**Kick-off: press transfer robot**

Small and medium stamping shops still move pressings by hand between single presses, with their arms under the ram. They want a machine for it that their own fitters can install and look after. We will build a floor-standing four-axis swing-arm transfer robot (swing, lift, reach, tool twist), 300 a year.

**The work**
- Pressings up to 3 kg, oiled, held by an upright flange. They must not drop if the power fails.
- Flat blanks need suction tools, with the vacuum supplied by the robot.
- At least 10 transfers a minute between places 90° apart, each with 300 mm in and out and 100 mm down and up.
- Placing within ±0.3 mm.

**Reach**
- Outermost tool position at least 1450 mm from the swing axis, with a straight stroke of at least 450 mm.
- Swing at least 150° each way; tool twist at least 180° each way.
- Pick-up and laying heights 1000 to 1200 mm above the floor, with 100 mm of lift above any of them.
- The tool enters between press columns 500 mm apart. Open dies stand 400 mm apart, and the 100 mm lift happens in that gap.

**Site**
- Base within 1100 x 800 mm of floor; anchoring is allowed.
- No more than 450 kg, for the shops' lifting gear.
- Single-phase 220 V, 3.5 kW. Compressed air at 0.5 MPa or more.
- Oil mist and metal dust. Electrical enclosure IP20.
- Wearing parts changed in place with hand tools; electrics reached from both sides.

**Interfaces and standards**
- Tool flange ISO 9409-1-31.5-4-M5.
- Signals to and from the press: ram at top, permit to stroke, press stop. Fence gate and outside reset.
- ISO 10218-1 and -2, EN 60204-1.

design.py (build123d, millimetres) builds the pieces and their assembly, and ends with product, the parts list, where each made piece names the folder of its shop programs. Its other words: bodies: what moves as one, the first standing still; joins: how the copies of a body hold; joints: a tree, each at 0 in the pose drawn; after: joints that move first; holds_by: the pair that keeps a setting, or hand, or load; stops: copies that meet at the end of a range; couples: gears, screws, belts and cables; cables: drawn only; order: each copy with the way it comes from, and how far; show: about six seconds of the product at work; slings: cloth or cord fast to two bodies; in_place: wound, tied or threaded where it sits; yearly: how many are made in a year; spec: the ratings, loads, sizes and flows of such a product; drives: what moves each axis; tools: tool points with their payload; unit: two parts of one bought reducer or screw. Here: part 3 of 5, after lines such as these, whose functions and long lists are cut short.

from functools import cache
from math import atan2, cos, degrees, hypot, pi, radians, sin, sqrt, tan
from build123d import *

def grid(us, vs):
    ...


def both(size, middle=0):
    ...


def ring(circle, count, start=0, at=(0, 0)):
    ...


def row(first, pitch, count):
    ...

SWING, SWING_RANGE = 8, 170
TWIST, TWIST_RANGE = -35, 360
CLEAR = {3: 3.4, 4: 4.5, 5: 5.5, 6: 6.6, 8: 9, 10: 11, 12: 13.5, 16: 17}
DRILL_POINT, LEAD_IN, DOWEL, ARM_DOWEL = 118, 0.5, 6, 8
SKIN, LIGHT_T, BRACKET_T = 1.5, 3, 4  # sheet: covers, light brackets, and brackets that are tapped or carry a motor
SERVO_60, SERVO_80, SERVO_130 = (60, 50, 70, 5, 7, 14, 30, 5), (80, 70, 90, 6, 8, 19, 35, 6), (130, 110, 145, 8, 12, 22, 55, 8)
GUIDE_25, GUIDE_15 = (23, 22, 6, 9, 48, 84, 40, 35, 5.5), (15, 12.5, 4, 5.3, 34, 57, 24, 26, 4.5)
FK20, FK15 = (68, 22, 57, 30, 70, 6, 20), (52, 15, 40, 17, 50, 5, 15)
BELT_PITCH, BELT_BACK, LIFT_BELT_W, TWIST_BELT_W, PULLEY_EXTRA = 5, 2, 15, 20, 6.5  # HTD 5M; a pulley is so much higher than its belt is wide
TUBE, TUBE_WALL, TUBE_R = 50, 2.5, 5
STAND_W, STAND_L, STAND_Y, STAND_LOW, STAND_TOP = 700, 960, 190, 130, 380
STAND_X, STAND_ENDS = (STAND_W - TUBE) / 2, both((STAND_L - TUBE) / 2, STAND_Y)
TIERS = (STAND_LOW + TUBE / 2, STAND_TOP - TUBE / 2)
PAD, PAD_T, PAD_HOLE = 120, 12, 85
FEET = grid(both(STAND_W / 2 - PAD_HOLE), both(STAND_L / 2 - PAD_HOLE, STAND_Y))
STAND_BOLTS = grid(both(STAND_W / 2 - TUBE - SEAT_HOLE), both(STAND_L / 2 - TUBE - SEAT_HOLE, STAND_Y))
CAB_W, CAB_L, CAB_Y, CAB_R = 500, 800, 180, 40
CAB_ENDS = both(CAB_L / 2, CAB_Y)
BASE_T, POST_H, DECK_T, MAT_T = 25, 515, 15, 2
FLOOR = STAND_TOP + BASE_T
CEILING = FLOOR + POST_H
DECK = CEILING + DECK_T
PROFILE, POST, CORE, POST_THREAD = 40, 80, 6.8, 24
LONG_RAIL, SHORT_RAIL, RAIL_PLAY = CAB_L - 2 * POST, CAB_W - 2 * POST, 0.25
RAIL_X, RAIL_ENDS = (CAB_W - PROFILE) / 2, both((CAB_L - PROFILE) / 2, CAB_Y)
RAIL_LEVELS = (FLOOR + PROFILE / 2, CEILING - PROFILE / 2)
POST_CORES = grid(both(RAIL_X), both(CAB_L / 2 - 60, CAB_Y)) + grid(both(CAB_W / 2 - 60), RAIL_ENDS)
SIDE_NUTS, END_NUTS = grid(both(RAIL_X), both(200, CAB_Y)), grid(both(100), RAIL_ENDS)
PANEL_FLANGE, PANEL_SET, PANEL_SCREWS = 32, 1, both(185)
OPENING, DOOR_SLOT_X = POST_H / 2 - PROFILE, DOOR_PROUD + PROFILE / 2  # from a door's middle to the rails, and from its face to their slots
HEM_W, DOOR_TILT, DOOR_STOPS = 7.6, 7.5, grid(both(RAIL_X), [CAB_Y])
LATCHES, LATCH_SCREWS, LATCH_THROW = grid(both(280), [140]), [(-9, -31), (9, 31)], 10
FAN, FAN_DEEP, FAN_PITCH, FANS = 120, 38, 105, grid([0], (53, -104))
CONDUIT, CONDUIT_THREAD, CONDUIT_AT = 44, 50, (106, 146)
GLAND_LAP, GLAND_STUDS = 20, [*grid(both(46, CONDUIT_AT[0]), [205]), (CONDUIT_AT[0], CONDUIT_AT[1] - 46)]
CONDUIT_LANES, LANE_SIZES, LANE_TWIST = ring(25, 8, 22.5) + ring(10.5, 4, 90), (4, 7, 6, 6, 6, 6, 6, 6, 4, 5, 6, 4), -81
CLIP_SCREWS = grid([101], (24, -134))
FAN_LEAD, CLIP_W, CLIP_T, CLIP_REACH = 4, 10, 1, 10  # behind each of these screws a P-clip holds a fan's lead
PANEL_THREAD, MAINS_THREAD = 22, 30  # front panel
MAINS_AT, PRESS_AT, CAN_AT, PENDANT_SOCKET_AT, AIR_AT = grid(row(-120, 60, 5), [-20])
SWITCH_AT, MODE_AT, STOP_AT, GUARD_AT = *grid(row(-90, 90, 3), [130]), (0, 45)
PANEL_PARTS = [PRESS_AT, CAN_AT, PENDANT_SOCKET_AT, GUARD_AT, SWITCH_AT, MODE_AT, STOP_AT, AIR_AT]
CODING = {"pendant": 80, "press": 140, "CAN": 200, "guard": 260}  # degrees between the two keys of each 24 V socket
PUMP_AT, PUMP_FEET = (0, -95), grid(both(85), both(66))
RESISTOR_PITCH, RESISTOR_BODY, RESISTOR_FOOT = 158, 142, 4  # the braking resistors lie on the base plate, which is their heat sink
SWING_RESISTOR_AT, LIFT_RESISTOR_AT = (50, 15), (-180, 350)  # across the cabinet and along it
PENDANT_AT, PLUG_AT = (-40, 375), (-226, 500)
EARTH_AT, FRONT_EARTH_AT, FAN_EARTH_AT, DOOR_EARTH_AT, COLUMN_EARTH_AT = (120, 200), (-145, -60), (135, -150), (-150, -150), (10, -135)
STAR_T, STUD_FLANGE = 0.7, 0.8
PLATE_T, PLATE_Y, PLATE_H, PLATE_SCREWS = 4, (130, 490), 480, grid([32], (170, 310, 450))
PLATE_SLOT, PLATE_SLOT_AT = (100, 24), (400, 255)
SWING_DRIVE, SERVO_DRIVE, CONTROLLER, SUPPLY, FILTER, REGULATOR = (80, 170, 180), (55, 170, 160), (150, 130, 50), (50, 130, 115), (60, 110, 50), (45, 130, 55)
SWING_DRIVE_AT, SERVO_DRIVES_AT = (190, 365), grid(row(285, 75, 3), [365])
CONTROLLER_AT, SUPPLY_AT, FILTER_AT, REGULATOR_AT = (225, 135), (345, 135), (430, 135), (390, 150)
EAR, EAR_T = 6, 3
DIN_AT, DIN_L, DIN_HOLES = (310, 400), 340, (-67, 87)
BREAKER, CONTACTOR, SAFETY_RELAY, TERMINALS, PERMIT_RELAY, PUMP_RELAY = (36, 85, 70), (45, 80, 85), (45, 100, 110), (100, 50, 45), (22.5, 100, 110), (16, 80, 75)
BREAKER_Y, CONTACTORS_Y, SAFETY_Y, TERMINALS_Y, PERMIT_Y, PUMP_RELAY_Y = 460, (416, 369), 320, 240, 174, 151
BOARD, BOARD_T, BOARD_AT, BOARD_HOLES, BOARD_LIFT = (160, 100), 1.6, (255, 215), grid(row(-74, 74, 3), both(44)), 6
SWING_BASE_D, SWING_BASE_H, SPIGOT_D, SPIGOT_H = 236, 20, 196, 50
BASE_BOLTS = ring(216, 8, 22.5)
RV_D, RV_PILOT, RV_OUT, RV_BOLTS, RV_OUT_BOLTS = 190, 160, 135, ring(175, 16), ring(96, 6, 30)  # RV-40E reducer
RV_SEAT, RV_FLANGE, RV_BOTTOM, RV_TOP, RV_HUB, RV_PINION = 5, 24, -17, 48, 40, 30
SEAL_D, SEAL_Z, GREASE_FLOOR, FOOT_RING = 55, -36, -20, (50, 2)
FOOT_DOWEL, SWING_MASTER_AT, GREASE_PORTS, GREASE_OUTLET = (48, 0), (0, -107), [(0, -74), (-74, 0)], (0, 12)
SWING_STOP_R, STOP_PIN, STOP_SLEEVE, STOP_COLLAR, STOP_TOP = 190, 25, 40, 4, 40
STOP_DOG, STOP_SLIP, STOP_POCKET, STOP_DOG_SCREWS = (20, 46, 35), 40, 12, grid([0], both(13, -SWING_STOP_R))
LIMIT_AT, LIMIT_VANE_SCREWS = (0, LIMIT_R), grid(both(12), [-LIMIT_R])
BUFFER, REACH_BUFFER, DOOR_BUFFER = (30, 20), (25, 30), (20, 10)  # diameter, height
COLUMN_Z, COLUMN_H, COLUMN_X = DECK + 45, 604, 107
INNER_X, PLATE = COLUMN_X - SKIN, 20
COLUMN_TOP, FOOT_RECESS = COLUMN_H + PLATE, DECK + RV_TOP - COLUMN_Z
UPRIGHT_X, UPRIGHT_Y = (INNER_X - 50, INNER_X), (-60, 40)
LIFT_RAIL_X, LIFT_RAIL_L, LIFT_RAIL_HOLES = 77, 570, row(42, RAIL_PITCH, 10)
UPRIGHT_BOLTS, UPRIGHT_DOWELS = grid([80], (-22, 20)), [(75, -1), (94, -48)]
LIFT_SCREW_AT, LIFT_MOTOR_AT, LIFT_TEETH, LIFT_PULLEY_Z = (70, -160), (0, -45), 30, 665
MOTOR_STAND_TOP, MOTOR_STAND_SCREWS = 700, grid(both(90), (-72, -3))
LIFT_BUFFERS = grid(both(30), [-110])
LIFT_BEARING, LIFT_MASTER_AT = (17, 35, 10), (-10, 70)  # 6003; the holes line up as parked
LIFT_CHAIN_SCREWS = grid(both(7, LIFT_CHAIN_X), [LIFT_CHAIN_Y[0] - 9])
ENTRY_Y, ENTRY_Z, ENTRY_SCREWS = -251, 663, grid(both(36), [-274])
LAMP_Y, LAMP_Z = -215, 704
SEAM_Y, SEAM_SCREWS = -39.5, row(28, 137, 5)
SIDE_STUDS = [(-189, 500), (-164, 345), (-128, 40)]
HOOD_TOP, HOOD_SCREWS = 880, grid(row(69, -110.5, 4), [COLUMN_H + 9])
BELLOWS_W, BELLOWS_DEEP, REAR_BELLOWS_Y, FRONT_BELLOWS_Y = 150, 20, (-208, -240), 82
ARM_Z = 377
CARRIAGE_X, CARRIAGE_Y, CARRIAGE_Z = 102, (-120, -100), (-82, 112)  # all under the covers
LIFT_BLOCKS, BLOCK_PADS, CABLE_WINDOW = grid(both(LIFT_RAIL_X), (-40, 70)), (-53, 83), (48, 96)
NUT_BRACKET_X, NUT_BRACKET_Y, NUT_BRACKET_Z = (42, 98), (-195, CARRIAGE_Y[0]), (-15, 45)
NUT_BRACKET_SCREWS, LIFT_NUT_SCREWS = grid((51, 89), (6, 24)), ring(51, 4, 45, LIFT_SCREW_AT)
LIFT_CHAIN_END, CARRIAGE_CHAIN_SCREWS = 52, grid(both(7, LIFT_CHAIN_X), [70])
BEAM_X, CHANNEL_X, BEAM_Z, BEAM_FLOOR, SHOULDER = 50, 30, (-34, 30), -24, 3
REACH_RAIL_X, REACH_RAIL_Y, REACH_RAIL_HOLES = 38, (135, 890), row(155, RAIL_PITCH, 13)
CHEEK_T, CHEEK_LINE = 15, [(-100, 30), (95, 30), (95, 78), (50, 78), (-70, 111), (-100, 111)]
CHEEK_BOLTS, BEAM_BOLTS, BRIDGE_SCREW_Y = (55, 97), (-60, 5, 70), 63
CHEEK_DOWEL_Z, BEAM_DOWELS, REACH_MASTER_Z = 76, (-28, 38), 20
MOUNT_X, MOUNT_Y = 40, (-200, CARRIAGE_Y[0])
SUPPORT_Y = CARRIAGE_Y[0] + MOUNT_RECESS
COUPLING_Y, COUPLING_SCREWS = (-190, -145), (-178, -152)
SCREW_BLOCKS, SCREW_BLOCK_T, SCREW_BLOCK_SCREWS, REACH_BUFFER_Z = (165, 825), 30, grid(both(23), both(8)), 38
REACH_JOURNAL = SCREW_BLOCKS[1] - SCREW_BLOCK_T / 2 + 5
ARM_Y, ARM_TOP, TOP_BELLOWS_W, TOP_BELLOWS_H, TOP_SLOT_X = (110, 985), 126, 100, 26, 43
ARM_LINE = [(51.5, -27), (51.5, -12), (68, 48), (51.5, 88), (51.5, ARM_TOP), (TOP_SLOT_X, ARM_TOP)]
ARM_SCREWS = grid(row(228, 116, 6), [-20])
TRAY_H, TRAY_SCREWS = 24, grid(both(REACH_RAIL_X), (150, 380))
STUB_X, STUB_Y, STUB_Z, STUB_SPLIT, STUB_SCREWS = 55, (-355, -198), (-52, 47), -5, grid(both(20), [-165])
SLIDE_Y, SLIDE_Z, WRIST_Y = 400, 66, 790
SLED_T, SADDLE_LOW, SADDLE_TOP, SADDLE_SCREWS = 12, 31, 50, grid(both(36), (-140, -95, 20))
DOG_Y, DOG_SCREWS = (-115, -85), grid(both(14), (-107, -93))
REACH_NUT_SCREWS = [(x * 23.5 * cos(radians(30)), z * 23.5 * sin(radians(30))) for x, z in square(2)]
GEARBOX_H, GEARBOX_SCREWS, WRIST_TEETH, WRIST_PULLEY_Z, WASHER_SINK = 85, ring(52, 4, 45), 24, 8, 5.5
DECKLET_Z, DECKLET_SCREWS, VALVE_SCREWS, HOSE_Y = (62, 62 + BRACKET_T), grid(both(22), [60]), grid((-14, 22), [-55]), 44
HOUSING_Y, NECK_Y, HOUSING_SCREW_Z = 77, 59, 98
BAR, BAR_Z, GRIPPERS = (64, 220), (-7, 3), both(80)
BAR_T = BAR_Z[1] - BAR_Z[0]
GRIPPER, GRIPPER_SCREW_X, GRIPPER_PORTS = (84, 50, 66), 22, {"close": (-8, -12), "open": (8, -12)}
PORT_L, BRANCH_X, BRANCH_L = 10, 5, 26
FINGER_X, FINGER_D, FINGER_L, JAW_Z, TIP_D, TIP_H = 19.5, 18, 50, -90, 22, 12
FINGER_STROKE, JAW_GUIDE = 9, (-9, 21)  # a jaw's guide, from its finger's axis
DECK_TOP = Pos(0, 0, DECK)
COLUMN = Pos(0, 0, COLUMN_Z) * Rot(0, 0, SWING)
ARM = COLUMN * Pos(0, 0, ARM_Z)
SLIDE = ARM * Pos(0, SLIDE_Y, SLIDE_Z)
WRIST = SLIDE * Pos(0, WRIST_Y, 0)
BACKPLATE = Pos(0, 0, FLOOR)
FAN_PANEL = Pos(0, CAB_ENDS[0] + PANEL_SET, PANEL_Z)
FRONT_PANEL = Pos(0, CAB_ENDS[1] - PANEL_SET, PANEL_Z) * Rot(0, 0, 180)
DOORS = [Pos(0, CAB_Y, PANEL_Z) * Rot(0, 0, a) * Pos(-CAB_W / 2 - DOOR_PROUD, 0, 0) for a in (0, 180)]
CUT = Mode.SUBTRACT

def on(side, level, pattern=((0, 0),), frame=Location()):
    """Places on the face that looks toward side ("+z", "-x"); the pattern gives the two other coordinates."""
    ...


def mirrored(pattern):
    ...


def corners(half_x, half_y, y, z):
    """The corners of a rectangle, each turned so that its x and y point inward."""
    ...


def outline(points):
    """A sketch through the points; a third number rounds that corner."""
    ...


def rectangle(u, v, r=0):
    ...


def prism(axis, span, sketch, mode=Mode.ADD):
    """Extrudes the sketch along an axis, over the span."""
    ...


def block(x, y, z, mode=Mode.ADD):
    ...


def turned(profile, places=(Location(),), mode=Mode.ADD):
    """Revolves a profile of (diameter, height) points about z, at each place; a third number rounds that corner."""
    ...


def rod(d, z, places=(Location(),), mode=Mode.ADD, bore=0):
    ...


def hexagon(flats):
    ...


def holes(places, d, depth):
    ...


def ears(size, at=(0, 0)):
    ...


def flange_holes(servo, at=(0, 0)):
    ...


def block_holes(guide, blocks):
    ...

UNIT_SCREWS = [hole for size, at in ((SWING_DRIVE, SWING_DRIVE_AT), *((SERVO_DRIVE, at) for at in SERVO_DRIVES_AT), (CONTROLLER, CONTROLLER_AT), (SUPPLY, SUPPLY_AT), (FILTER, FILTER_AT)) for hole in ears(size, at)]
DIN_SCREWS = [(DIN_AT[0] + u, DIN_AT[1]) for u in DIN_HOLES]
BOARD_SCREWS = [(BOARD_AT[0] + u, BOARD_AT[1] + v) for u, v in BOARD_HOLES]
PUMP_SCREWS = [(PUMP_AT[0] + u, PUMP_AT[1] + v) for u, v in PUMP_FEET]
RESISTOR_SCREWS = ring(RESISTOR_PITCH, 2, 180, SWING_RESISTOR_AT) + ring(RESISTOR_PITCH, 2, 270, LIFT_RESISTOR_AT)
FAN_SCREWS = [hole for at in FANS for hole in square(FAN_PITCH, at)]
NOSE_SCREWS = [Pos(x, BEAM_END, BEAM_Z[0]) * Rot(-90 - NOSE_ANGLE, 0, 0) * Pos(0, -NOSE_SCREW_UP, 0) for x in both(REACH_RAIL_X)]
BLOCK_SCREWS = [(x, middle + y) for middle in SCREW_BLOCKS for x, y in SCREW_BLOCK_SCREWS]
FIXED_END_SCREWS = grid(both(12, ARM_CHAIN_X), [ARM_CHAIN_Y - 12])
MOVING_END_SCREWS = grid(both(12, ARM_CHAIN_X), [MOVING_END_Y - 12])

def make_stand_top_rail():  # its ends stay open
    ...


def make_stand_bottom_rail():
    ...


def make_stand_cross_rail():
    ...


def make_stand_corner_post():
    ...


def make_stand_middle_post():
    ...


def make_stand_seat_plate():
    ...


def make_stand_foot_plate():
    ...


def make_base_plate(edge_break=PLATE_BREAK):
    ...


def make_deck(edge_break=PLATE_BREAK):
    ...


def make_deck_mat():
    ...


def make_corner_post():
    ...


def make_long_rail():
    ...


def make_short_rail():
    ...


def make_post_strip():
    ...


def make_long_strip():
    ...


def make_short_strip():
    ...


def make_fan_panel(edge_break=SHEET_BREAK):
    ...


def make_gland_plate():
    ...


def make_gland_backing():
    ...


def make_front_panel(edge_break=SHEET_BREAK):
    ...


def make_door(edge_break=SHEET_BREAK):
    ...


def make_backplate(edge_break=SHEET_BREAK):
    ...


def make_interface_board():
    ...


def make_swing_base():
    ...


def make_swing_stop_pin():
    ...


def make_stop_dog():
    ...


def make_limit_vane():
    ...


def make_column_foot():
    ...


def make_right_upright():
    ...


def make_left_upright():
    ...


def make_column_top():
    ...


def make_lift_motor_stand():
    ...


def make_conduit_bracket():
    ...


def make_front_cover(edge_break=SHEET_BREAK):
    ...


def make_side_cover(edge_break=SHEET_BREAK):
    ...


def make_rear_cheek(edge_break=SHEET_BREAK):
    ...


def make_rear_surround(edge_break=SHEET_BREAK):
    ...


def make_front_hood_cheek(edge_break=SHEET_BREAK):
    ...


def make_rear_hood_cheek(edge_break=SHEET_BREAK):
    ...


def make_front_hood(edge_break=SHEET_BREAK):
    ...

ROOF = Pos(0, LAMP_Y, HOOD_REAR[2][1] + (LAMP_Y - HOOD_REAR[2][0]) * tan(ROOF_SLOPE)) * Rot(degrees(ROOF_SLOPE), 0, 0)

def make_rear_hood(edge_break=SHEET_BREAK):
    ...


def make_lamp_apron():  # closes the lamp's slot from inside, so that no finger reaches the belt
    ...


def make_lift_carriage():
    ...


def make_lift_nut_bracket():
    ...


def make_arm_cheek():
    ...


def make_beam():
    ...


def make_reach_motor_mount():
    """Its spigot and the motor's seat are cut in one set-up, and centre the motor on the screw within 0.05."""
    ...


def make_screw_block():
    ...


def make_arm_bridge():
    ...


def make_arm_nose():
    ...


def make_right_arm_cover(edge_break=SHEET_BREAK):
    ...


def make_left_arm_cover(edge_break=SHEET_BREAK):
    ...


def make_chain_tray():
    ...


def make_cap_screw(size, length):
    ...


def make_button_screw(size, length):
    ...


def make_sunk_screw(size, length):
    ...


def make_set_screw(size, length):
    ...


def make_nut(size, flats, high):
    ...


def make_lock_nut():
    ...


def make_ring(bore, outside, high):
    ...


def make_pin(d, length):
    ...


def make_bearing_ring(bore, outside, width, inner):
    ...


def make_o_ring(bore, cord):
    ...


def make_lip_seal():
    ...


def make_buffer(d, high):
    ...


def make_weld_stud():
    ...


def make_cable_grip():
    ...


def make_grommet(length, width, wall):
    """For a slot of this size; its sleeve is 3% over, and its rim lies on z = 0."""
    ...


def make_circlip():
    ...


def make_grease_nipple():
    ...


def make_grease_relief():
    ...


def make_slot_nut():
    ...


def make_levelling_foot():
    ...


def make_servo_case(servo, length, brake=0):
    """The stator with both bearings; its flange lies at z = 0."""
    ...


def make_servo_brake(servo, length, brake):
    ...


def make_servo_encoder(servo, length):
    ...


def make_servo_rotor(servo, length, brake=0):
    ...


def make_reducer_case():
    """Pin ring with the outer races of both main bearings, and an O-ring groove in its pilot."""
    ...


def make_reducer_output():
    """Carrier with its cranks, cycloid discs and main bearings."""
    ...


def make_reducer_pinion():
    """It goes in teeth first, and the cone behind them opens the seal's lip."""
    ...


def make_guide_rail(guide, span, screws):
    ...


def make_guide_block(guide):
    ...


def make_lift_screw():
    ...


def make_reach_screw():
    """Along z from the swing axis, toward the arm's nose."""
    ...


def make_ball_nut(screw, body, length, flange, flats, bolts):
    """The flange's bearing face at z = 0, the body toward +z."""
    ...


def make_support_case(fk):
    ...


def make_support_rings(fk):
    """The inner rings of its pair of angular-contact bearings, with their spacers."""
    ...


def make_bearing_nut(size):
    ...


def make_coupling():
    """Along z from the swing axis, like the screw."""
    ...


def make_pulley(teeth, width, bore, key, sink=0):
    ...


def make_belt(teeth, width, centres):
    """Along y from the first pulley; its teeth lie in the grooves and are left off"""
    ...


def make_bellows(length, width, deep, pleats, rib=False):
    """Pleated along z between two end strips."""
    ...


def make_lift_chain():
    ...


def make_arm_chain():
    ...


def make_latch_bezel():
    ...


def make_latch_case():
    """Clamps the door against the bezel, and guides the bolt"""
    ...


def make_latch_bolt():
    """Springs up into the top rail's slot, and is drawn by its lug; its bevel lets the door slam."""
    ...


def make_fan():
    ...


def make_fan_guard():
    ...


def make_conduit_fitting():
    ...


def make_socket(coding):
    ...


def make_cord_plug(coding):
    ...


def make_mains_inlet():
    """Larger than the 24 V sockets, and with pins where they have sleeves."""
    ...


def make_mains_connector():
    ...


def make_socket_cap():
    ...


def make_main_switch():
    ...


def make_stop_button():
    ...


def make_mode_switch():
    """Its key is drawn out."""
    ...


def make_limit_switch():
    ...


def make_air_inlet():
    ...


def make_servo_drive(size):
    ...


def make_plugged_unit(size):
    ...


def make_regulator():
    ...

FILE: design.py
def make_din_rail():
    side = [(12.5, 1), (12.5, 7.5), (17.5, 7.5), (17.5, 6.5), (13.5, 6.5), (13.5, 0)]  # EN 60715, 35 x 7.5
    with BuildPart() as rail:
        prism("x", both(DIN_L / 2), outline(side + [(-u, v) for u, v in side[::-1]]))
        holes(on("+z", 1, grid(DIN_HOLES, [0])), CLEAR[4], 1)
    return rail.part


def make_din_unit(size):
    width, high, deep = size
    with BuildPart() as unit:
        block(both(width / 2), both(high / 2), (3, 0.7 * deep))
        block(both(width / 2), both(high / 4), (0.7 * deep, deep))
        block(both(width / 2), both(17.5), (6.5, 7.5), CUT)
        block(both(width / 2), both(16.9), (3, 6.5), CUT)
    return unit.part


def make_earth_lug():
    with BuildPart() as lug:
        rod(12, (0, 1))
        block((0, 14), both(3.5), (0, 1))
        rod(6, (11, 22), on("+x", 0, [(0, 3)]))
        holes(on("+z", 1), 6.4, 1)
    return lug.part


def make_brake_resistor():
    half = RESISTOR_PITCH / 2
    with BuildPart() as resistor:
        block(both(half + 7), both(20), (0, RESISTOR_FOOT))
        block(both(RESISTOR_BODY / 2), both(20), (RESISTOR_FOOT, 20))
        holes(on("+z", RESISTOR_FOOT, grid(both(half), [0])), CLEAR[4], RESISTOR_FOOT)
    return resistor.part


def make_lead_clip():
    loop = on("+x", 0, [(CLIP_REACH, FAN_LEAD / 2 + CLIP_T)])
    with BuildPart() as clip:
        block(both(CLIP_W / 2), (-CLIP_W / 2, CLIP_REACH), (0, 2 * CLIP_T))
        rod(FAN_LEAD + 2 * CLIP_T, both(CLIP_W / 2), loop)
        rod(FAN_LEAD, both(CLIP_W / 2), loop, CUT)
        holes(on("+z", 2 * CLIP_T), CLEAR[4], 2 * CLIP_T)
    return clip.part


def make_vacuum_pump():
    along = on("+x", 0, [(0, 72)])
    with BuildPart() as pump:
        turned([(0, -120), (100, -120), (110, -112), (110, -50), (102, -50), (102, 50), (110, 50), (110, 112), (100, 120), (0, 120)], along)
        for x in both(85):
            block(both(14, x), both(77), (12, 17))
            block(both(14, x), both(25), (17, 30))
            rod(62, (110, 150), on("+z", 0, [(x, 0)]))
            prism("z", (150, 172), rectangle(both(36, x), both(36), 6))
        rod(14, both(50), on("+x", 0, [(0, 161)]))
        turned([(0, 172), (16, 172), (16, 178), (40, 180), (40, 222), (14, 226), (14, 232), (0, 232)], on("+z", 0, [(85, 20)]))  # inlet filter
        rod(22, (0, 12), on("+z", 0, PUMP_FEET))
        holes(on("+z", 17, PUMP_FEET), CLEAR[6], 17)
    return pump.part


def make_pendant():
    with BuildPart() as pendant:
        prism("z", (0, 42), outline([(-125, -60, 20), (-90, -85, 20), (90, -85, 20), (125, -60, 20), (125, 85, 25), (-125, 85, 25)]))
        fillet(pendant.edges().group_by(Axis.Z)[-1], 8)
        block(both(82, -12), both(58, 5), (40, 42), CUT)  # 8 inch screen
        turned([(0, 42), (18, 42), (18, 48), (30, 49), (28, 57), (0, 58)], on("+z", 0, [(96, 52)]))
        rod(16, (0, 20), on("+x", 125, [(10, 18)]))
    return pendant.part


def make_mains_plug():
    with BuildPart() as plug:
        prism("z", (0, 22), rectangle(both(21), both(30), 8))
        fillet(plug.edges().group_by(Axis.Z)[-1], 4)
        rod(13, (0, 14), on("+x", 21, [(0, 10)]))
    return plug.part


def make_lamp_stem():
    with BuildPart() as stem:
        turned([(8, -15), (12, -15), (12, 0), (18, 0), (18, 102), (8, 102)])
    return stem.part


def make_lamp_base():
    with BuildPart() as base:
        turned([(0, 102), (36, 102), (46, 117), (53, 163), (0, 163)])
    return base.part


def make_lamp_lens():
    with BuildPart() as lens:
        turned([(47, 163), (51, 163), (51, 232), (47, 235), (0, 235), (0, 233), (47, 233)])
        rod(3, (166, 231), on("+z", 0, ring(53, 30)), CUT)  # flutes
    return lens.part


def make_valve_block():
    with BuildPart() as valves:
        block((-22, 30), both(14, -55), (0, 16))
        for x in both(7, 4):
            block(both(6, x), both(13, -55), (16, 62))
        holes(on("+z", 16, VALVE_SCREWS), CLEAR[4], 16)
    return valves.part


def make_pressure_gauge():
    with BuildPart() as gauge:
        prism("z", (0, 4), rectangle(both(19), both(24), 2))
        block(both(12), (-8, 16), (3.5, 4), CUT)  # display
        rod(6, (4, 5), on("+z", 0, grid(row(-9, 9, 3), [-16])))  # keys
        prism("z", (-26, 0), rectangle(both(15.5), both(18), 1))
        for way in (-1, 1):  # panel clips
            prism("x", both(5), outline([(way * 17, -SKIN), (way * 18.7, -SKIN), (way * 18, -8), (way * 17, -8)]))
    return gauge.part


def make_gripper_body():
    (width, deep, high), play = GRIPPER, 0.02
    side = [(6 + play, -high), (6 + play, 5 - play - high), (10 + play, 5 - play - high), (10 + play, 13 + play - high)]
    with BuildPart() as body:
        prism("z", (-high, 0), rectangle(both(width / 2), both(deep / 2), 2))
        for way in (-1, 1):
            prism("x", (way * (FINGER_X + JAW_GUIDE[0] - FINGER_STROKE), way * (FINGER_X + JAW_GUIDE[1])), outline(side + mirrored(side)[3::-1]), CUT)
            block(both(width / 2), both(2, way * deep / 2), (-24, -20), CUT)  # sensor groove
            block(both(22), both(1, way * deep / 2), (-16, -5), CUT)
        holes(on("+y", deep / 2, grid(both(32), [-10])) + on("-y", -deep / 2, grid(both(32), [-10])), 8, 3)  # side fixing holes
        rod(8, (0, PORT_L), on("-x", -width / 2, GRIPPER_PORTS.values()))  # its only two ports
        holes(on("+z", 0, grid(both(GRIPPER_SCREW_X), [0])), 5, 12)
    return body.part


def make_gripper_jaw():
    under = BAR_Z[0] - GRIPPER[2]
    with BuildPart() as jaw:
        block(JAW_GUIDE, both(10), (under + 5, under + 13))
        block(JAW_GUIDE, both(6), (under - 4, under + 5))
        block((-FINGER_D / 2, JAW_GUIDE[1]), both(13), (under - 12, under - 4))
        block(both(FINGER_D / 2), both(13), (JAW_Z, under - 4))
        holes(on("-z", JAW_Z), 8, 13)
    return jaw.part


def make_magnet_socket():
    with BuildPart() as socket:
        rod(8, (-BAR_T, 0))
        prism("z", (0, 4), hexagon(11))
        rod(9, (4, 16))
        holes(on("-z", -BAR_T), 5, 7)
    return socket.part


@cache
def make_push_in_fitting(hose):
    with BuildPart() as fitting:
        rod(5, (-4, 0))
        prism("z", (0, 5), hexagon(hose + 4))
        rod(hose + 5, (5, 14))
        holes(on("+z", 14), 2.5, 18)
    return fitting.part


def make_branch_fitting():
    with BuildPart() as fitting:
        rod(5, (-4, 0))
        prism("z", (0, 5), hexagon(8))
        prism("z", (5, 14), rectangle(both(BRANCH_X + 4.8), both(4.8), 4.5))
        rod(9, (14, BRANCH_L), on("+z", 0, grid(both(BRANCH_X), [0])))
        holes(on("+z", BRANCH_L, grid(both(BRANCH_X), [0])), 2.5, BRANCH_L - 8)
        block(both(BRANCH_X), both(1), (8, 11), CUT)
        holes(on("-z", -4), 2.5, 14)
    return fitting.part


def make_blanking_plug():
    with BuildPart() as plug:
        rod(5, (-4, 0))
        prism("z", (0, 4), hexagon(8))
    return plug.part


def make_part_sensor():  # looks down between the grippers
    with BuildPart() as sensor:
        turned([(0, -36), (10.5, -36), (10.5, -32), (12, -32), (12, 11), (8, 11), (8, 15), (0, 15)])
    return sensor.part


# ======== Where the drives and patterns lie

def placed(piece, places):
    return [at * piece for at in places]


def then(places, *moves):
    return [at * move for at in places for move in moves]


def flanks(level, pattern, frame):
    return on("+x", level, pattern, frame) + on("-x", -level, pattern, frame)


def shifted(pattern, at):
    return [(u + at[0], v + at[1]) for u, v in pattern]


ALONG_Y, UPRIGHT, OVER, QUARTER = Rot(-90, 0, 0), Rot(90, 0, 0), Rot(180, 0, 0), Rot(0, 0, 90)
SWING_MOTOR = DECK_TOP * Pos(0, 0, -SPIGOT_H) * QUARTER
LIFT_MOTOR = COLUMN * Pos(*LIFT_MOTOR_AT, MOTOR_STAND_TOP) * Rot(0, 180, 0)
LIFT_AXIS = COLUMN * Pos(*LIFT_SCREW_AT, 0)
LIFT_PULLEYS = [LIFT_AXIS * Pos(0, 0, LIFT_PULLEY_Z), COLUMN * Pos(*LIFT_MOTOR_AT, LIFT_PULLEY_Z) * Rot(0, 0, 180)]
LIFT_BELT_RUN = Vector(*LIFT_MOTOR_AT) - Vector(*LIFT_SCREW_AT)
REACH_AXIS = ARM * ALONG_Y * Rot(0, 0, 180)
REACH_MOTOR = REACH_AXIS * Pos(0, 0, MOUNT_Y[0])
REACH_SUPPORT = REACH_AXIS * Pos(0, 0, SUPPORT_Y) * OVER
GEARBOX = SLIDE * Pos(0, 0, SADDLE_TOP)
WRIST_MOTOR = GEARBOX * Pos(0, 0, GEARBOX_H) * QUARTER * OVER
SPINDLE = WRIST * Rot(0, 0, TWIST)
WRIST_PULLEYS = then([SLIDE, SPINDLE], Pos(0, 0, WRIST_PULLEY_Z))
SWING_MOTOR_L, LIFT_MOTOR_L, LIFT_BRAKE, REACH_MOTOR_L, WRIST_MOTOR_L = 160, 160, 35, 135, 95
POSTS = corners(CAB_W / 2, CAB_L / 2, CAB_Y, FLOOR)
PANEL_HOLES = grid([PROFILE / 2 - PANEL_SET], PANEL_SCREWS)
DOOR_PIVOTS = then(DOORS, Pos(DOOR_SLOT_X, 0, -OPENING - 2))  # in the throat of the bottom rail's slot
DOOR_STOP_PLACES = on("-z", CEILING - PROFILE, DOOR_STOPS)
LATCH_PLACES = [at for door in DOORS for at in on("-x", 0, LATCHES, door)]
FITTINGS = on("-y", 0, [CONDUIT_AT], FAN_PANEL) + on("-y", ENTRY_Y - LIGHT_T, [(0, ENTRY_Z)], COLUMN)

EARTH_STUDS = then(on("+y", SKIN, [FRONT_EARTH_AT], FRONT_PANEL) + on("+y", SKIN, [FAN_EARTH_AT], FAN_PANEL) + then(DOORS, *on("+x", SKIN, [DOOR_EARTH_AT])), Rot(0, 0, -90))
EARTH_POINTS = [Pos(*EARTH_AT, FLOOR), *then(EARTH_STUDS, Pos(0, 0, STUD_FLANGE)), COLUMN * Pos(*COLUMN_EARTH_AT, COLUMN_TOP) * Rot(0, 0, -90)]
JAWS = grid(both(FINGER_X), GRIPPERS)
GRIPPER_PLACES = [Pos(0, y, BAR_Z[0]) * Rot(0, 0, a) for y, a in zip(GRIPPERS, (0, 180))]  # the second has its ports on the other side
BELLOWS_Z = ARM_TOP + 1 + TOP_BELLOWS_H / 2
LAMP = COLUMN * Pos(0, LAMP_Y, LAMP_Z)


def panel_places(level):
    return [at for panel in (FAN_PANEL, FRONT_PANEL) for at in on("-x", level, PANEL_HOLES, panel) + on("+x", -level, PANEL_HOLES, panel)]


def on_front(*pattern):
    return on("-y", 0, pattern, FRONT_PANEL)


def on_din_rail(*ys):
    return on("+x", PLATE_T, grid(ys, [DIN_AT[1]]), BACKPLATE)


def rail_nuts(side, level):
    return on(side, level, SIDE_NUTS) + then(on(side, level, END_NUTS), QUARTER)


def pulley_screw(pulley, bore):
    return on("+y", bore / 2 + 8, [(0, 12.5)], pulley)[0]


if __name__ == "__main__":
    assembly = Compound(children=[
        # Bellows and drag chains
        COLUMN * Pos(0, REAR_BELLOWS_Y[0], PLATE) * make_bellows(ARM_Z + STUB_Z[0] - PLATE, BELLOWS_W, BELLOWS_DEEP, 13),  # Folding bellows under the stub-1
        COLUMN * Pos(0, REAR_BELLOWS_Y[1], ARM_Z + STUB_Z[1]) * make_bellows(COLUMN_H - ARM_Z - STUB_Z[1], BELLOWS_W, BELLOWS_DEEP, 14, rib=True),  # Folding bellows over the stub-1
        COLUMN * Pos(0, FRONT_BELLOWS_Y, PLATE) * make_bellows(ARM_Z + BEAM_Z[0] - PLATE, BELLOWS_W, BELLOWS_DEEP, 14),  # Folding bellows under the arm-1
        COLUMN * Pos(0, FRONT_BELLOWS_Y, ARM_Z + CHEEK_LINE[2][1] + SKIN) * make_bellows(COLUMN_H - ARM_Z - CHEEK_LINE[2][1] - SKIN, BELLOWS_W, BELLOWS_DEEP, 13),  # Folding bellows over the arm-1
        ARM * Pos(0, ARM_Y[0] - 0.5, BELLOWS_Z) * ALONG_Y * make_bellows(SLIDE_Y - HOUSING_Y - ARM_Y[0] + 0.5, TOP_BELLOWS_W, TOP_BELLOWS_H, 20),  # Folding bellows behind the housing-1
        ARM * Pos(0, SLIDE_Y + HOUSING_Y, BELLOWS_Z) * ALONG_Y * make_bellows(ARM_Y[1] - SKIN - SLIDE_Y - HOUSING_Y, TOP_BELLOWS_W, TOP_BELLOWS_H, 20),  # Folding bellows before the housing-1
        COLUMN * make_lift_chain(),  # Energy chain of the lift-1
        ARM * make_arm_chain(),  # Energy chain of the reach-1
        # Stand
        *placed(make_stand_corner_post(), [Pos(x, y, sum(TIERS) / 2 - TUBE / 2) * Rot(0, 0, 180 * (x < 0)) * Rot(0, 90, 0) for x, y in grid(both(STAND_X), STAND_ENDS)]),  # Stand corner post
        *placed(make_stand_bottom_rail(), then(on("+z", TIERS[0], grid(both(STAND_X), [STAND_Y])), QUARTER)),  # Stand bottom rail
        *placed(make_stand_top_rail(), then(on("+z", TIERS[1], grid(both(STAND_X), [STAND_Y])), QUARTER)),  # Stand top rail
        *placed(make_stand_cross_rail(), [Pos(0, y, z) for z in TIERS for y in (*STAND_ENDS, STAND_Y)]),  # Stand cross rail
        *placed(make_stand_middle_post(), [Pos(x, y, sum(TIERS) / 2) * Rot(0, 0, a) * Rot(0, 90, 0) for x, y, a in ((-STAND_X, STAND_Y, 180), (STAND_X, STAND_Y, 0), (0, STAND_ENDS[0], 270), (0, STAND_ENDS[1], 90))]),  # Stand middle post
        *placed(make_stand_seat_plate(), corners(STAND_W / 2 - TUBE, STAND_L / 2 - TUBE, STAND_Y, STAND_TOP)),  # Stand seat plate
        *placed(make_stand_foot_plate(), corners(STAND_W / 2, STAND_L / 2, STAND_Y, STAND_LOW)),  # Stand foot plate
        *placed(make_levelling_foot(), on("+z", 0, FEET)),  # Levelling foot
        *placed(make_nut(20, 30, 18), on("-z", STAND_LOW - PAD_T, FEET)),  # Foot nut
        # Cabinet
        Pos(0, 0, STAND_TOP) * make_base_plate(),  # Base plate-1
        *placed(make_cap_screw(10, 35), on("+z", FLOOR, STAND_BOLTS)),  # Stand bolt
        *placed(make_corner_post(), POSTS),  # Corner post
        *placed(make_long_rail(), [Pos(x, CAB_Y - LONG_RAIL / 2, z) * ALONG_Y for z in RAIL_LEVELS for x in both(RAIL_X)]),  # Long rail
        *placed(make_short_rail(), [Pos(-SHORT_RAIL / 2, y, z) * Rot(0, 90, 0) for z in RAIL_LEVELS for y in RAIL_ENDS]),  # Short rail
        *placed(make_post_strip(), then(POSTS, *(on(side, 0, [(POST - PROFILE / 2, POST_H / 2)])[0] for side in ("-y", "-x")))),  # Post strip
        *placed(make_long_strip(), then(flanks(CAB_W / 2, grid([CAB_Y], RAIL_LEVELS), Location()), QUARTER)),  # Long strip
        *placed(make_short_strip(), then(on("-y", CAB_ENDS[0], grid([0], RAIL_LEVELS)) + on("+y", CAB_ENDS[1], grid([0], RAIL_LEVELS)), QUARTER)),  # Short strip
        *placed(make_slot_nut(), rail_nuts("-z", FLOOR) + rail_nuts("+z", CEILING) + panel_places(SHORT_RAIL / 2) + DOOR_STOP_PLACES),  # Slot nut
        *placed(make_sunk_screw(6, 35), on("-z", STAND_TOP, SIDE_NUTS + END_NUTS)),  # Base rail screw
        *placed(make_sunk_screw(8, 45), on("-z", STAND_TOP, POST_CORES)),  # Base post screw
        DECK_TOP * make_deck(),  # Deck-1
        *placed(make_sunk_screw(6, 25), on("+z", DECK, SIDE_NUTS + END_NUTS)),  # Deck rail screw
        *placed(make_sunk_screw(8, 35), on("+z", DECK, POST_CORES)),  # Deck post screw
        DECK_TOP * make_deck_mat(),  # Deck mat-1
        FAN_PANEL * make_fan_panel(),  # Fan panel-1
        FAN_PANEL * make_gland_plate(),  # Gland plate-1
        FAN_PANEL * make_gland_backing(),  # Gland backing-1
        *placed(make_weld_stud(), on("+y", SKIN, GLAND_STUDS, FAN_PANEL)),  # Gland stud
        *placed(make_ring(6.4, 12, 1.6), on("+y", 2 * SKIN, GLAND_STUDS, FAN_PANEL)),  # Gland washer
        *placed(make_nut(6, 10, 5.2), on("+y", 2 * SKIN + 1.6, GLAND_STUDS, FAN_PANEL)),  # Gland nut
        FRONT_PANEL * make_front_panel(),  # Front panel-1
        *placed(make_cap_screw(6, 12), panel_places(SHORT_RAIL / 2 - SKIN)),  # Panel screw
        *placed(make_door(), DOORS),  # Door
        *placed(make_latch_bezel(), LATCH_PLACES),  # Latch bezel
        *placed(make_latch_case(), LATCH_PLACES),  # Latch case
        *placed(make_latch_bolt(), LATCH_PLACES),  # Latch bolt
        *placed(make_cap_screw(4, 12), then(LATCH_PLACES, *on("-z", -16, LATCH_SCREWS))),  # Latch screw
        *placed(make_buffer(*DOOR_BUFFER), DOOR_STOP_PLACES),  # Door stop
        *placed(make_fan(), on("+y", SKIN, FANS, FAN_PANEL)),  # Fan
        *placed(make_fan_guard(), on("-y", 0, FANS, FAN_PANEL)),  # Fan guard
        *placed(make_cap_screw(4, 50), on("-y", -6.5, FAN_SCREWS, FAN_PANEL)),  # Fan screw
        *placed(make_conduit_fitting(), FITTINGS),  # Conduit fitting
        *placed(make_cable_grip(), [FITTINGS[0] * Pos(0, 0, -14), FITTINGS[1] * Pos(0, 0, 10) * OVER * Rot(0, 0, LANE_TWIST)]),  # Cable grip
        *placed(make_nut(CONDUIT_THREAD, 60, 8), [FITTINGS[0] * Pos(0, 0, -2 * SKIN) * OVER, FITTINGS[1] * Pos(0, 0, -LIGHT_T) * OVER]),  # Conduit nut
        # Electrics and air in the cabinet
        BACKPLATE * make_backplate(),  # Backplate-1
        on("+x", PLATE_T, [PLATE_SLOT_AT], BACKPLATE)[0] * make_grommet(*PLATE_SLOT, PLATE_T),  # Backplate grommet-1
        *placed(make_cap_screw(6, 16), on("+z", FLOOR + PLATE_T, PLATE_SCREWS)),  # Backplate screw
        *placed(make_ring(6.4, 11, STAR_T), EARTH_POINTS),  # Earth washer
        *placed(make_earth_lug(), then(EARTH_POINTS, Pos(0, 0, STAR_T))),  # Earth lug
        *placed(make_cap_screw(6, 12), then([EARTH_POINTS[0], EARTH_POINTS[-1]], Pos(0, 0, STAR_T + 1))),  # Earth screw
        *placed(make_weld_stud(), EARTH_STUDS),  # Earth stud
        *placed(make_nut(6, 10, 5.2), then(EARTH_STUDS, Pos(0, 0, STUD_FLANGE + STAR_T + 1))),  # Earth nut
        *placed(make_servo_drive(SWING_DRIVE), on("-x", 0, [SWING_DRIVE_AT], BACKPLATE)),  # Swing drive
        *placed(make_servo_drive(SERVO_DRIVE), on("-x", 0, SERVO_DRIVES_AT, BACKPLATE)),  # Servo drive
        *placed(make_plugged_unit(CONTROLLER), on("-x", 0, [CONTROLLER_AT], BACKPLATE)),  # Controller
        *placed(make_plugged_unit(SUPPLY), on("-x", 0, [SUPPLY_AT], BACKPLATE)),  # Power supply
        *placed(make_plugged_unit(FILTER), on("-x", 0, [FILTER_AT], BACKPLATE)),  # Mains filter
        *placed(make_regulator(), on("+x", PLATE_T, [REGULATOR_AT], BACKPLATE)),  # Air regulator
        *placed(make_button_screw(4, 8), on("-x", -EAR_T, UNIT_SCREWS, BACKPLATE) + on("+x", PLATE_T + EAR_T, ears(REGULATOR, REGULATOR_AT), BACKPLATE)),  # Unit screw
        *placed(make_din_rail(), on("+x", PLATE_T, [DIN_AT], BACKPLATE)),  # DIN rail
        *placed(make_button_screw(4, 6), on("+x", PLATE_T + 1, DIN_SCREWS, BACKPLATE)),  # DIN rail screw
        *placed(make_din_unit(BREAKER), on_din_rail(BREAKER_Y)),  # Breaker
        *placed(make_din_unit(CONTACTOR), on_din_rail(*CONTACTORS_Y)),  # Contactor
        *placed(make_din_unit(SAFETY_RELAY), on_din_rail(SAFETY_Y)),  # Safety relay
        *placed(make_din_unit(TERMINALS), on_din_rail(TERMINALS_Y)),  # Terminal strip
        *placed(make_din_unit(PERMIT_RELAY), on_din_rail(PERMIT_Y)),  # Permit relay
        *placed(make_din_unit(PUMP_RELAY), on_din_rail(PUMP_RELAY_Y)),  # Pump relay
        *placed(make_ring(3, 4.2, PLATE_T + BOARD_LIFT), on("+x", 0, BOARD_SCREWS, BACKPLATE)),  # Board standoff
        *placed(make_interface_board(), on("+x", PLATE_T + BOARD_LIFT, [BOARD_AT], BACKPLATE)),  # Interface board
        *placed(make_cap_screw(3, 8), on("+x", PLATE_T + BOARD_LIFT + BOARD_T, BOARD_SCREWS, BACKPLATE)),  # Board screw
        *placed(make_brake_resistor(), [Pos(*SWING_RESISTOR_AT, FLOOR), Pos(*LIFT_RESISTOR_AT, FLOOR) * QUARTER]),  # Brake resistor
        *placed(make_button_screw(4, 10), on("+z", FLOOR + RESISTOR_FOOT, RESISTOR_SCREWS)),  # Resistor screw
        *placed(make_lead_clip(), on("+y", SKIN, CLIP_SCREWS, FAN_PANEL)),  # Lead clip
        *placed(make_button_screw(4, 10), on("-y", 0, CLIP_SCREWS, FAN_PANEL)),  # Lead clip screw
        *placed(make_nut(4, 7, 3.2), on("+y", SKIN + FAN_DEEP, FAN_SCREWS, FAN_PANEL) + on("+y", SKIN + 2 * CLIP_T, CLIP_SCREWS, FAN_PANEL)),  # Fan panel nut
        Pos(*PUMP_AT, FLOOR) * make_vacuum_pump(),  # Vacuum pump-1
        *placed(make_cap_screw(6, 30), on("+z", FLOOR + 17, PUMP_SCREWS)),  # Pump screw
        *placed(make_mains_inlet(), on_front(MAINS_AT)),  # Mains inlet
        *placed(make_nut(MAINS_THREAD, 36, 5), on("+y", SKIN, [MAINS_AT], FRONT_PANEL)),  # Mains inlet nut
        *placed(make_mains_connector(), on_front(MAINS_AT)),  # Mains connector
        *placed(make_socket(CODING["pendant"]), on_front(PENDANT_SOCKET_AT)),  # Socket
        *placed(make_cord_plug(CODING["pendant"]), on_front(PENDANT_SOCKET_AT)),  # Cord plug
        *placed(make_socket(CODING["press"]), on_front(PRESS_AT)),  # Press socket
        *placed(make_socket(CODING["CAN"]), on_front(CAN_AT)),  # CAN socket
        *placed(make_socket(CODING["guard"]), on_front(GUARD_AT)),  # Guard socket
        *placed(make_socket_cap(), on_front(PRESS_AT, CAN_AT, GUARD_AT)),  # Socket cap
        *placed(make_main_switch(), on_front(SWITCH_AT)),  # Main switch
        *placed(make_stop_button(), on_front(STOP_AT)),  # Stop button
        *placed(make_mode_switch(), on_front(MODE_AT)),  # Mode switch
        *placed(make_air_inlet(), on_front(AIR_AT)),  # Air inlet
        *placed(make_nut(PANEL_THREAD, 27, 5), on("+y", SKIN, PANEL_PARTS, FRONT_PANEL)),  # Panel nut
        Pos(*PENDANT_AT, DECK + MAT_T) * make_pendant(),  # Pendant-1
        Pos(*PLUG_AT, DECK + MAT_T) * make_mains_plug(),  # Mains plug-1
        # Swing
        DECK_TOP * make_swing_base(),  # Swing base-1
        *placed(make_cap_screw(8, 25), on("+z", SWING_BASE_H - 9, BASE_BOLTS, DECK_TOP)),  # Swing base screw
        DECK_TOP * Pos(0, 0, SEAL_Z) * make_lip_seal(),  # Swing seal-1
        *placed(make_grease_nipple(), on("-z", -SPIGOT_H, GREASE_PORTS[:1], DECK_TOP)),  # Grease nipple
        *placed(make_ring(6.1, 10, 1), on("-z", -SPIGOT_H, GREASE_PORTS[1:], DECK_TOP) + on("+z", 25, frame=DECK_TOP)),  # Seal washer
        *placed(make_cap_screw(6, 8), on("-z", -SPIGOT_H - 1, GREASE_PORTS[1:], DECK_TOP)),  # Drain screw
        SWING_MOTOR * make_servo_case(SERVO_130, SWING_MOTOR_L),  # Swing motor-1
        SWING_MOTOR * make_servo_encoder(SERVO_130, SWING_MOTOR_L),  # Swing encoder-1
        SWING_MOTOR * make_servo_rotor(SERVO_130, SWING_MOTOR_L),  # Swing rotor-1
        *placed(make_cap_screw(8, 25), on("-z", -SERVO_130[4], flange_holes(SERVO_130), SWING_MOTOR)),  # Swing motor screw
        DECK_TOP * make_reducer_case(),  # Reducer case-1
        DECK_TOP * Rot(0, 0, SWING) * make_reducer_output(),  # Reducer output-1
        DECK_TOP * QUARTER * make_reducer_pinion(),  # Reducer pinion-1
        *placed(make_cap_screw(6, 30), on("+z", 26, frame=DECK_TOP)),  # Pinion screw
        DECK_TOP * Pos(0, 0, -6) * make_o_ring(154.6, 3),  # Reducer O-ring-1
        *placed(make_cap_screw(8, 40), on("+z", RV_SEAT + RV_FLANGE, RV_BOLTS, DECK_TOP)),  # Reducer case screw
        DECK_TOP * Pos(0, SWING_STOP_R, 0) * make_swing_stop_pin(),  # Swing stop pin-1
        DECK_TOP * Pos(0, SWING_STOP_R, -DECK_T) * OVER * make_nut(16, 24, 14.8),  # Stop pin nut-1
        DECK_TOP * Pos(0, SWING_STOP_R, STOP_COLLAR) * make_ring(STOP_PIN - 0.5, STOP_SLEEVE, STOP_TOP - STOP_COLLAR),  # Stop sleeve-1
        DECK_TOP * Pos(*LIMIT_AT, 0) * make_limit_switch(),  # Swing limit switch-1
        *placed(make_nut(12, 17, 4), on("+z", DECK, [LIMIT_AT]) + on("-z", CEILING, [LIMIT_AT])),  # Limit switch nut
        # Column
        COLUMN * make_column_foot(),  # Column foot-1
        *placed(make_cap_screw(10, 35), on("+z", PLATE, RV_OUT_BOLTS, COLUMN)),  # Column foot screw
        DECK_TOP * Rot(0, 0, SWING) * Pos(*FOOT_DOWEL, RV_TOP - 10) * make_pin(DOWEL, 20),  # Foot dowel-1
        COLUMN * make_stop_dog(),  # Stop dog-1
        *placed(make_ring(10.5, 20, 2), on("+z", PLATE - STOP_POCKET, STOP_DOG_SCREWS, COLUMN)),  # Stop dog washer
        *placed(make_cap_screw(10, 30), on("+z", PLATE - STOP_POCKET + 2, STOP_DOG_SCREWS, COLUMN)),  # Stop dog screw
        COLUMN * make_limit_vane(),  # Limit vane-1
        *placed(make_cap_screw(6, 30), on("+z", PLATE, LIMIT_VANE_SCREWS, COLUMN)),  # Limit vane screw
        COLUMN * Pos(*GREASE_OUTLET, PLATE) * make_grease_relief(),  # Grease relief valve-1
        *placed(make_buffer(*BUFFER), on("+z", PLATE, LIFT_BUFFERS, COLUMN)),  # Buffer
        DECK_TOP * Pos(0, 0, RV_TOP + 0.75) * make_o_ring(*FOOT_RING),  # Foot O-ring-1
        COLUMN * make_right_upright(),  # Right upright-1
        COLUMN * make_left_upright(),  # Left upright-1
        *placed(make_pin(DOWEL, 20), on("+z", PLATE - 10, mirrored(UPRIGHT_DOWELS), COLUMN) + on("+z", COLUMN_H - 10, mirrored(UPRIGHT_DOWELS), COLUMN)),  # Upright dowel
        *placed(make_cap_screw(12, 30), on("-z", 12.5, mirrored(UPRIGHT_BOLTS), COLUMN) + on("+z", COLUMN_TOP - 12.5, mirrored(UPRIGHT_BOLTS), COLUMN)),  # Upright screw
        COLUMN * make_column_top(),  # Column top-1
        *placed(make_buffer(*BUFFER), on("-z", COLUMN_H, LIFT_BUFFERS, COLUMN)),  # Top buffer
        *placed(make_guide_rail(GUIDE_25, both(LIFT_RAIL_L / 2, (PLATE + COLUMN_H) / 2), LIFT_RAIL_HOLES), then(on("+z", 0, grid(both(LIFT_RAIL_X), [UPRIGHT_Y[0]]), COLUMN), UPRIGHT)),  # Lift rail
        *placed(make_cap_screw(6, 25), on("-y", UPRIGHT_Y[0] - GUIDE_25[1] + GUIDE_25[3], grid(both(LIFT_RAIL_X), LIFT_RAIL_HOLES), COLUMN)),  # Lift rail screw
        LIFT_AXIS * make_lift_screw(),  # Lift screw-1
        LIFT_AXIS * Pos(0, 0, ARM_Z + NUT_BRACKET_Z[1]) * OVER * make_ball_nut(25, 40, 85, 62, (48, 62), ring(51, 4, 45)),  # Lift nut-1
        LIFT_AXIS * Pos(0, 0, COLUMN_TOP) * make_support_case(FK20),  # Lift support-1
        LIFT_AXIS * Pos(0, 0, COLUMN_TOP) * make_support_rings(FK20),  # Lift support rings-1
        *placed(make_cap_screw(6, 30), on("+z", COLUMN_TOP + FK20[1] - 7, ring(FK20[4], 4, 45), LIFT_AXIS)),  # Lift support screw
        LIFT_AXIS * Pos(0, 0, COLUMN_TOP + FK20[1]) * make_bearing_nut(20),  # Lift lock nut-1
        LIFT_AXIS * Pos(0, 0, 8) * make_bearing_ring(*LIFT_BEARING, inner=True),  # Lift bearing inner-1
        LIFT_AXIS * Pos(0, 0, 8) * make_bearing_ring(*LIFT_BEARING, inner=False),  # Lift bearing outer-1
        LIFT_PULLEYS[0] * make_pulley(LIFT_TEETH, LIFT_BELT_W, 15, 5),  # Lift screw pulley-1
        LIFT_PULLEYS[1] * make_pulley(LIFT_TEETH, LIFT_BELT_W, 19, 6),  # Lift motor pulley-1
        LIFT_PULLEYS[1] * OVER * make_ring(6.6, 28, 3),  # Lift pulley washer-1
        LIFT_PULLEYS[1] * OVER * Pos(0, 0, 3) * make_cap_screw(6, 16),  # Lift pulley screw-1
        *placed(make_set_screw(4, 8), [pulley_screw(at, bore) for at, bore in zip(LIFT_PULLEYS + WRIST_PULLEYS, (15, 19, 14, 14))]),  # Pulley set screw
        LIFT_PULLEYS[0] * Rot(0, 0, degrees(atan2(-LIFT_BELT_RUN.X, LIFT_BELT_RUN.Y))) * make_belt(LIFT_TEETH, LIFT_BELT_W, LIFT_BELT_RUN.length),  # Lift belt-1
        COLUMN * make_lift_motor_stand(),  # Lift motor stand-1
        *placed(make_cap_screw(6, 20), on("+z", COLUMN_TOP + BRACKET_T, MOTOR_STAND_SCREWS, COLUMN)),  # Motor stand screw
        LIFT_MOTOR * make_servo_case(SERVO_80, LIFT_MOTOR_L, LIFT_BRAKE),  # Lift motor-1
        LIFT_MOTOR * make_servo_brake(SERVO_80, LIFT_MOTOR_L, LIFT_BRAKE),  # Lift brake-1
        LIFT_MOTOR * make_servo_encoder(SERVO_80, LIFT_MOTOR_L),  # Lift encoder-1
        LIFT_MOTOR * make_servo_rotor(SERVO_80, LIFT_MOTOR_L, LIFT_BRAKE),  # Lift rotor-1
        *placed(make_cap_screw(6, 20), on("-z", -SERVO_80[4], flange_holes(SERVO_80), LIFT_MOTOR)),  # Lift motor screw
        *placed(make_lock_nut(), on("+z", BRACKET_T, flange_holes(SERVO_80), LIFT_MOTOR)),  # Lift motor nut
        COLUMN * make_conduit_bracket(),  # Conduit bracket-1
        COLUMN * Pos(0, LAMP_Y, LAMP_Z - LIGHT_T) * OVER * make_nut(12, 19, 12),  # Lamp nut-1
        *placed(make_cap_screw(6, 16), on("+z", COLUMN_TOP + LIGHT_T, ENTRY_SCREWS, COLUMN)),  # Conduit bracket screw
        *placed(make_front_cover(), [COLUMN * Pos(0, 0, COLUMN_H / 2) * Rot(0, a, 0) for a in (0, 180)]),  # Front cover
        *placed(make_side_cover(), [COLUMN * Pos(x, 0, 0) for x in both(COLUMN_X - SKIN / 2)]),  # Side cover
        *placed(make_button_screw(4, 10), flanks(COLUMN_X + SKIN, grid([SEAM_Y], SEAM_SCREWS), COLUMN)),  # Seam screw
        COLUMN * make_rear_surround(),  # Rear surround-1
        *placed(make_rear_cheek(), [COLUMN * Pos(x, 0, 0) for x in both(INNER_X - SKIN / 2)]),  # Rear cheek
        *placed(make_ring(0, 4, 8), then(flanks(COLUMN_X, SIDE_STUDS, COLUMN), OVER)),  # Cover stud
        *placed(make_nut(4, 7, 3.2), then(flanks(INNER_X - SKIN, SIDE_STUDS, COLUMN), OVER)),  # Cover nut
        COLUMN * make_front_hood(),  # Front hood-1
        *placed(make_front_hood_cheek(), [COLUMN * Pos(x, 0, 0) for x in both(COLUMN_X - SKIN / 2)]),  # Front hood cheek
        COLUMN * make_rear_hood(),  # Rear hood-1
        COLUMN * ROOF * Pos(0, 0, -SKIN) * make_lamp_apron(),  # Lamp apron-1
        *placed(make_rear_hood_cheek(), [COLUMN * Pos(x, 0, 0) for x in both(COLUMN_X - SKIN / 2)]),  # Rear hood cheek
        *placed(make_button_screw(4, 8), flanks(COLUMN_X, HOOD_SCREWS, COLUMN)),  # Hood screw
        LAMP * make_lamp_stem(),  # Lamp stem-1
        LAMP * make_lamp_base(),  # Lamp base-1
        LAMP * make_lamp_lens(),  # Lamp lens-1
        # Arm
        ARM * make_lift_carriage(),  # Lift carriage-1
        *placed(make_guide_block(GUIDE_25), [ARM * Pos(x, UPRIGHT_Y[0], z) * UPRIGHT for x, z in LIFT_BLOCKS]),  # Lift block
        *placed(make_cap_screw(6, 20), on("-y", CARRIAGE_Y[0] + 7, block_holes(GUIDE_25, LIFT_BLOCKS), ARM)),  # Lift block screw
        ARM * make_lift_nut_bracket(),  # Lift nut bracket-1
        *placed(make_cap_screw(6, 25), on("+z", NUT_BRACKET_Z[1] + 10, LIFT_NUT_SCREWS, ARM)),  # Lift nut screw
        *placed(make_cap_screw(6, 25), on("+y", CARRIAGE_Y[1] - 7, NUT_BRACKET_SCREWS + flange_holes(SERVO_80), ARM)),  # Carriage screw
        *placed(make_button_screw(4, 10), on("-z", COLUMN_H - SKIN, LIFT_CHAIN_SCREWS, COLUMN) + on("-y", CARRIAGE_Y[0] - SKIN, CARRIAGE_CHAIN_SCREWS, ARM)),  # Lift chain screw
        *placed(make_arm_cheek(), [ARM * Pos(x, 0, 0) for x in both(REACH_RAIL_X)]),  # Arm cheek

        *placed(make_cap_screw(8, 30), on("-y", CARRIAGE_Y[0] + 9, grid(both(REACH_RAIL_X), CHEEK_BOLTS), ARM)),  # Cheek screw
        *placed(make_pin(ARM_DOWEL, 20), on("-y", CARRIAGE_Y[1] + 10, grid(both(REACH_RAIL_X), [CHEEK_DOWEL_Z]), ARM) + on("+z", BEAM_Z[1] - 10, grid(both(REACH_RAIL_X), BEAM_DOWELS), ARM)),  # Arm dowel
        ARM * make_beam(),  # Beam-1
        *placed(make_cap_screw(8, 75), on("-z", BEAM_Z[0] + 9, grid(both(REACH_RAIL_X), BEAM_BOLTS), ARM)),  # Beam screw
        *placed(make_guide_rail(GUIDE_15, REACH_RAIL_Y, REACH_RAIL_HOLES), [ARM * Pos(x, 0, BEAM_Z[1]) for x in both(REACH_RAIL_X)]),  # Reach rail
        *placed(make_cap_screw(4, 16), on("+z", BEAM_Z[1] + GUIDE_15[1] - GUIDE_15[3], grid(both(REACH_RAIL_X), REACH_RAIL_HOLES), ARM)),  # Reach rail screw
        REACH_AXIS * make_reach_screw(),  # Reach screw-1
        REACH_AXIS * Pos(0, 0, SLIDE_Y + DOG_Y[0]) * make_ball_nut(20, 36, 55, 58, (58, 44), REACH_NUT_SCREWS),  # Reach nut-1
        REACH_SUPPORT * make_support_case(FK15),  # Reach support-1
        REACH_SUPPORT * make_support_rings(FK15),  # Reach support rings-1
        *placed(make_cap_screw(5, 20), on("+z", FK15[1] - 6, ring(FK15[4], 4, 45), REACH_SUPPORT)),  # Reach support screw
        REACH_SUPPORT * Pos(0, 0, FK15[1]) * make_bearing_nut(15),  # Reach lock nut-1
        REACH_AXIS * make_coupling(),  # Coupling-1
        *placed(make_set_screw(5, 8), [on("+y", r + 8, [(0, y)], REACH_AXIS)[0] for r, y in zip((SERVO_80[5] / 2, 6), COUPLING_SCREWS)]),  # Coupling set screw
        ARM * make_reach_motor_mount(),  # Reach motor mount-1
        REACH_MOTOR * make_servo_case(SERVO_80, REACH_MOTOR_L),  # Reach motor-1
        REACH_MOTOR * make_servo_encoder(SERVO_80, REACH_MOTOR_L),  # Reach encoder-1
        REACH_MOTOR * make_servo_rotor(SERVO_80, REACH_MOTOR_L),  # Reach rotor-1
        *placed(make_cap_screw(6, 20), on("-z", -SERVO_80[4], flange_holes(SERVO_80), REACH_MOTOR)),  # Reach motor screw
        *placed(make_screw_block(), [ARM * Pos(0, y, 0) * Rot(0, 0, a) for y, a in zip(SCREW_BLOCKS, (180, 0))]),  # Screw block
        *placed(make_cap_screw(5, 16), on("-z", BEAM_Z[0] + 5.5, BLOCK_SCREWS, ARM)),  # Screw block screw
        *placed(make_buffer(*REACH_BUFFER), on("+y", SCREW_BLOCKS[0] + SCREW_BLOCK_T / 2, [(0, REACH_BUFFER_Z)], ARM) + on("-y", SCREW_BLOCKS[1] - SCREW_BLOCK_T / 2, [(0, REACH_BUFFER_Z)], ARM)),  # Reach buffer
        REACH_AXIS * Pos(0, 0, REACH_JOURNAL) * make_bearing_ring(15, 32, 9, inner=True),  # Reach bearing inner-1
        REACH_AXIS * Pos(0, 0, REACH_JOURNAL) * make_bearing_ring(15, 32, 9, inner=False),  # Reach bearing outer-1
        REACH_AXIS * Pos(0, 0, REACH_JOURNAL + 9) * make_circlip(),  # Reach circlip-1
        ARM * make_arm_bridge(),  # Arm bridge-1
        *placed(make_button_screw(4, 8), on("+z", CHEEK_LINE[2][1] + SKIN, grid(both(REACH_RAIL_X), [BRIDGE_SCREW_Y]), ARM)),  # Bridge screw
        ARM * make_arm_nose(),  # Arm nose-1
        *placed(make_button_screw(5, 12), [ARM * at * Pos(0, 0, LIGHT_T) for at in NOSE_SCREWS]),  # Nose screw
        ARM * make_right_arm_cover(),  # Right arm cover-1
        ARM * make_left_arm_cover(),  # Left arm cover-1
        *placed(make_button_screw(4, 8), flanks(ARM_LINE[0][0], ARM_SCREWS, ARM)),  # Arm cover screw
        ARM * make_chain_tray(),  # Chain tray-1
        *placed(make_cap_screw(5, 12), on("-z", BEAM_Z[0] - BRACKET_T, TRAY_SCREWS, ARM)),  # Tray screw
        *placed(make_button_screw(4, 6), on("+z", BEAM_Z[0] + SKIN, FIXED_END_SCREWS, ARM) + on("+z", DECKLET_Z[1] + SKIN, MOVING_END_SCREWS, SLIDE)),  # Arm chain screw
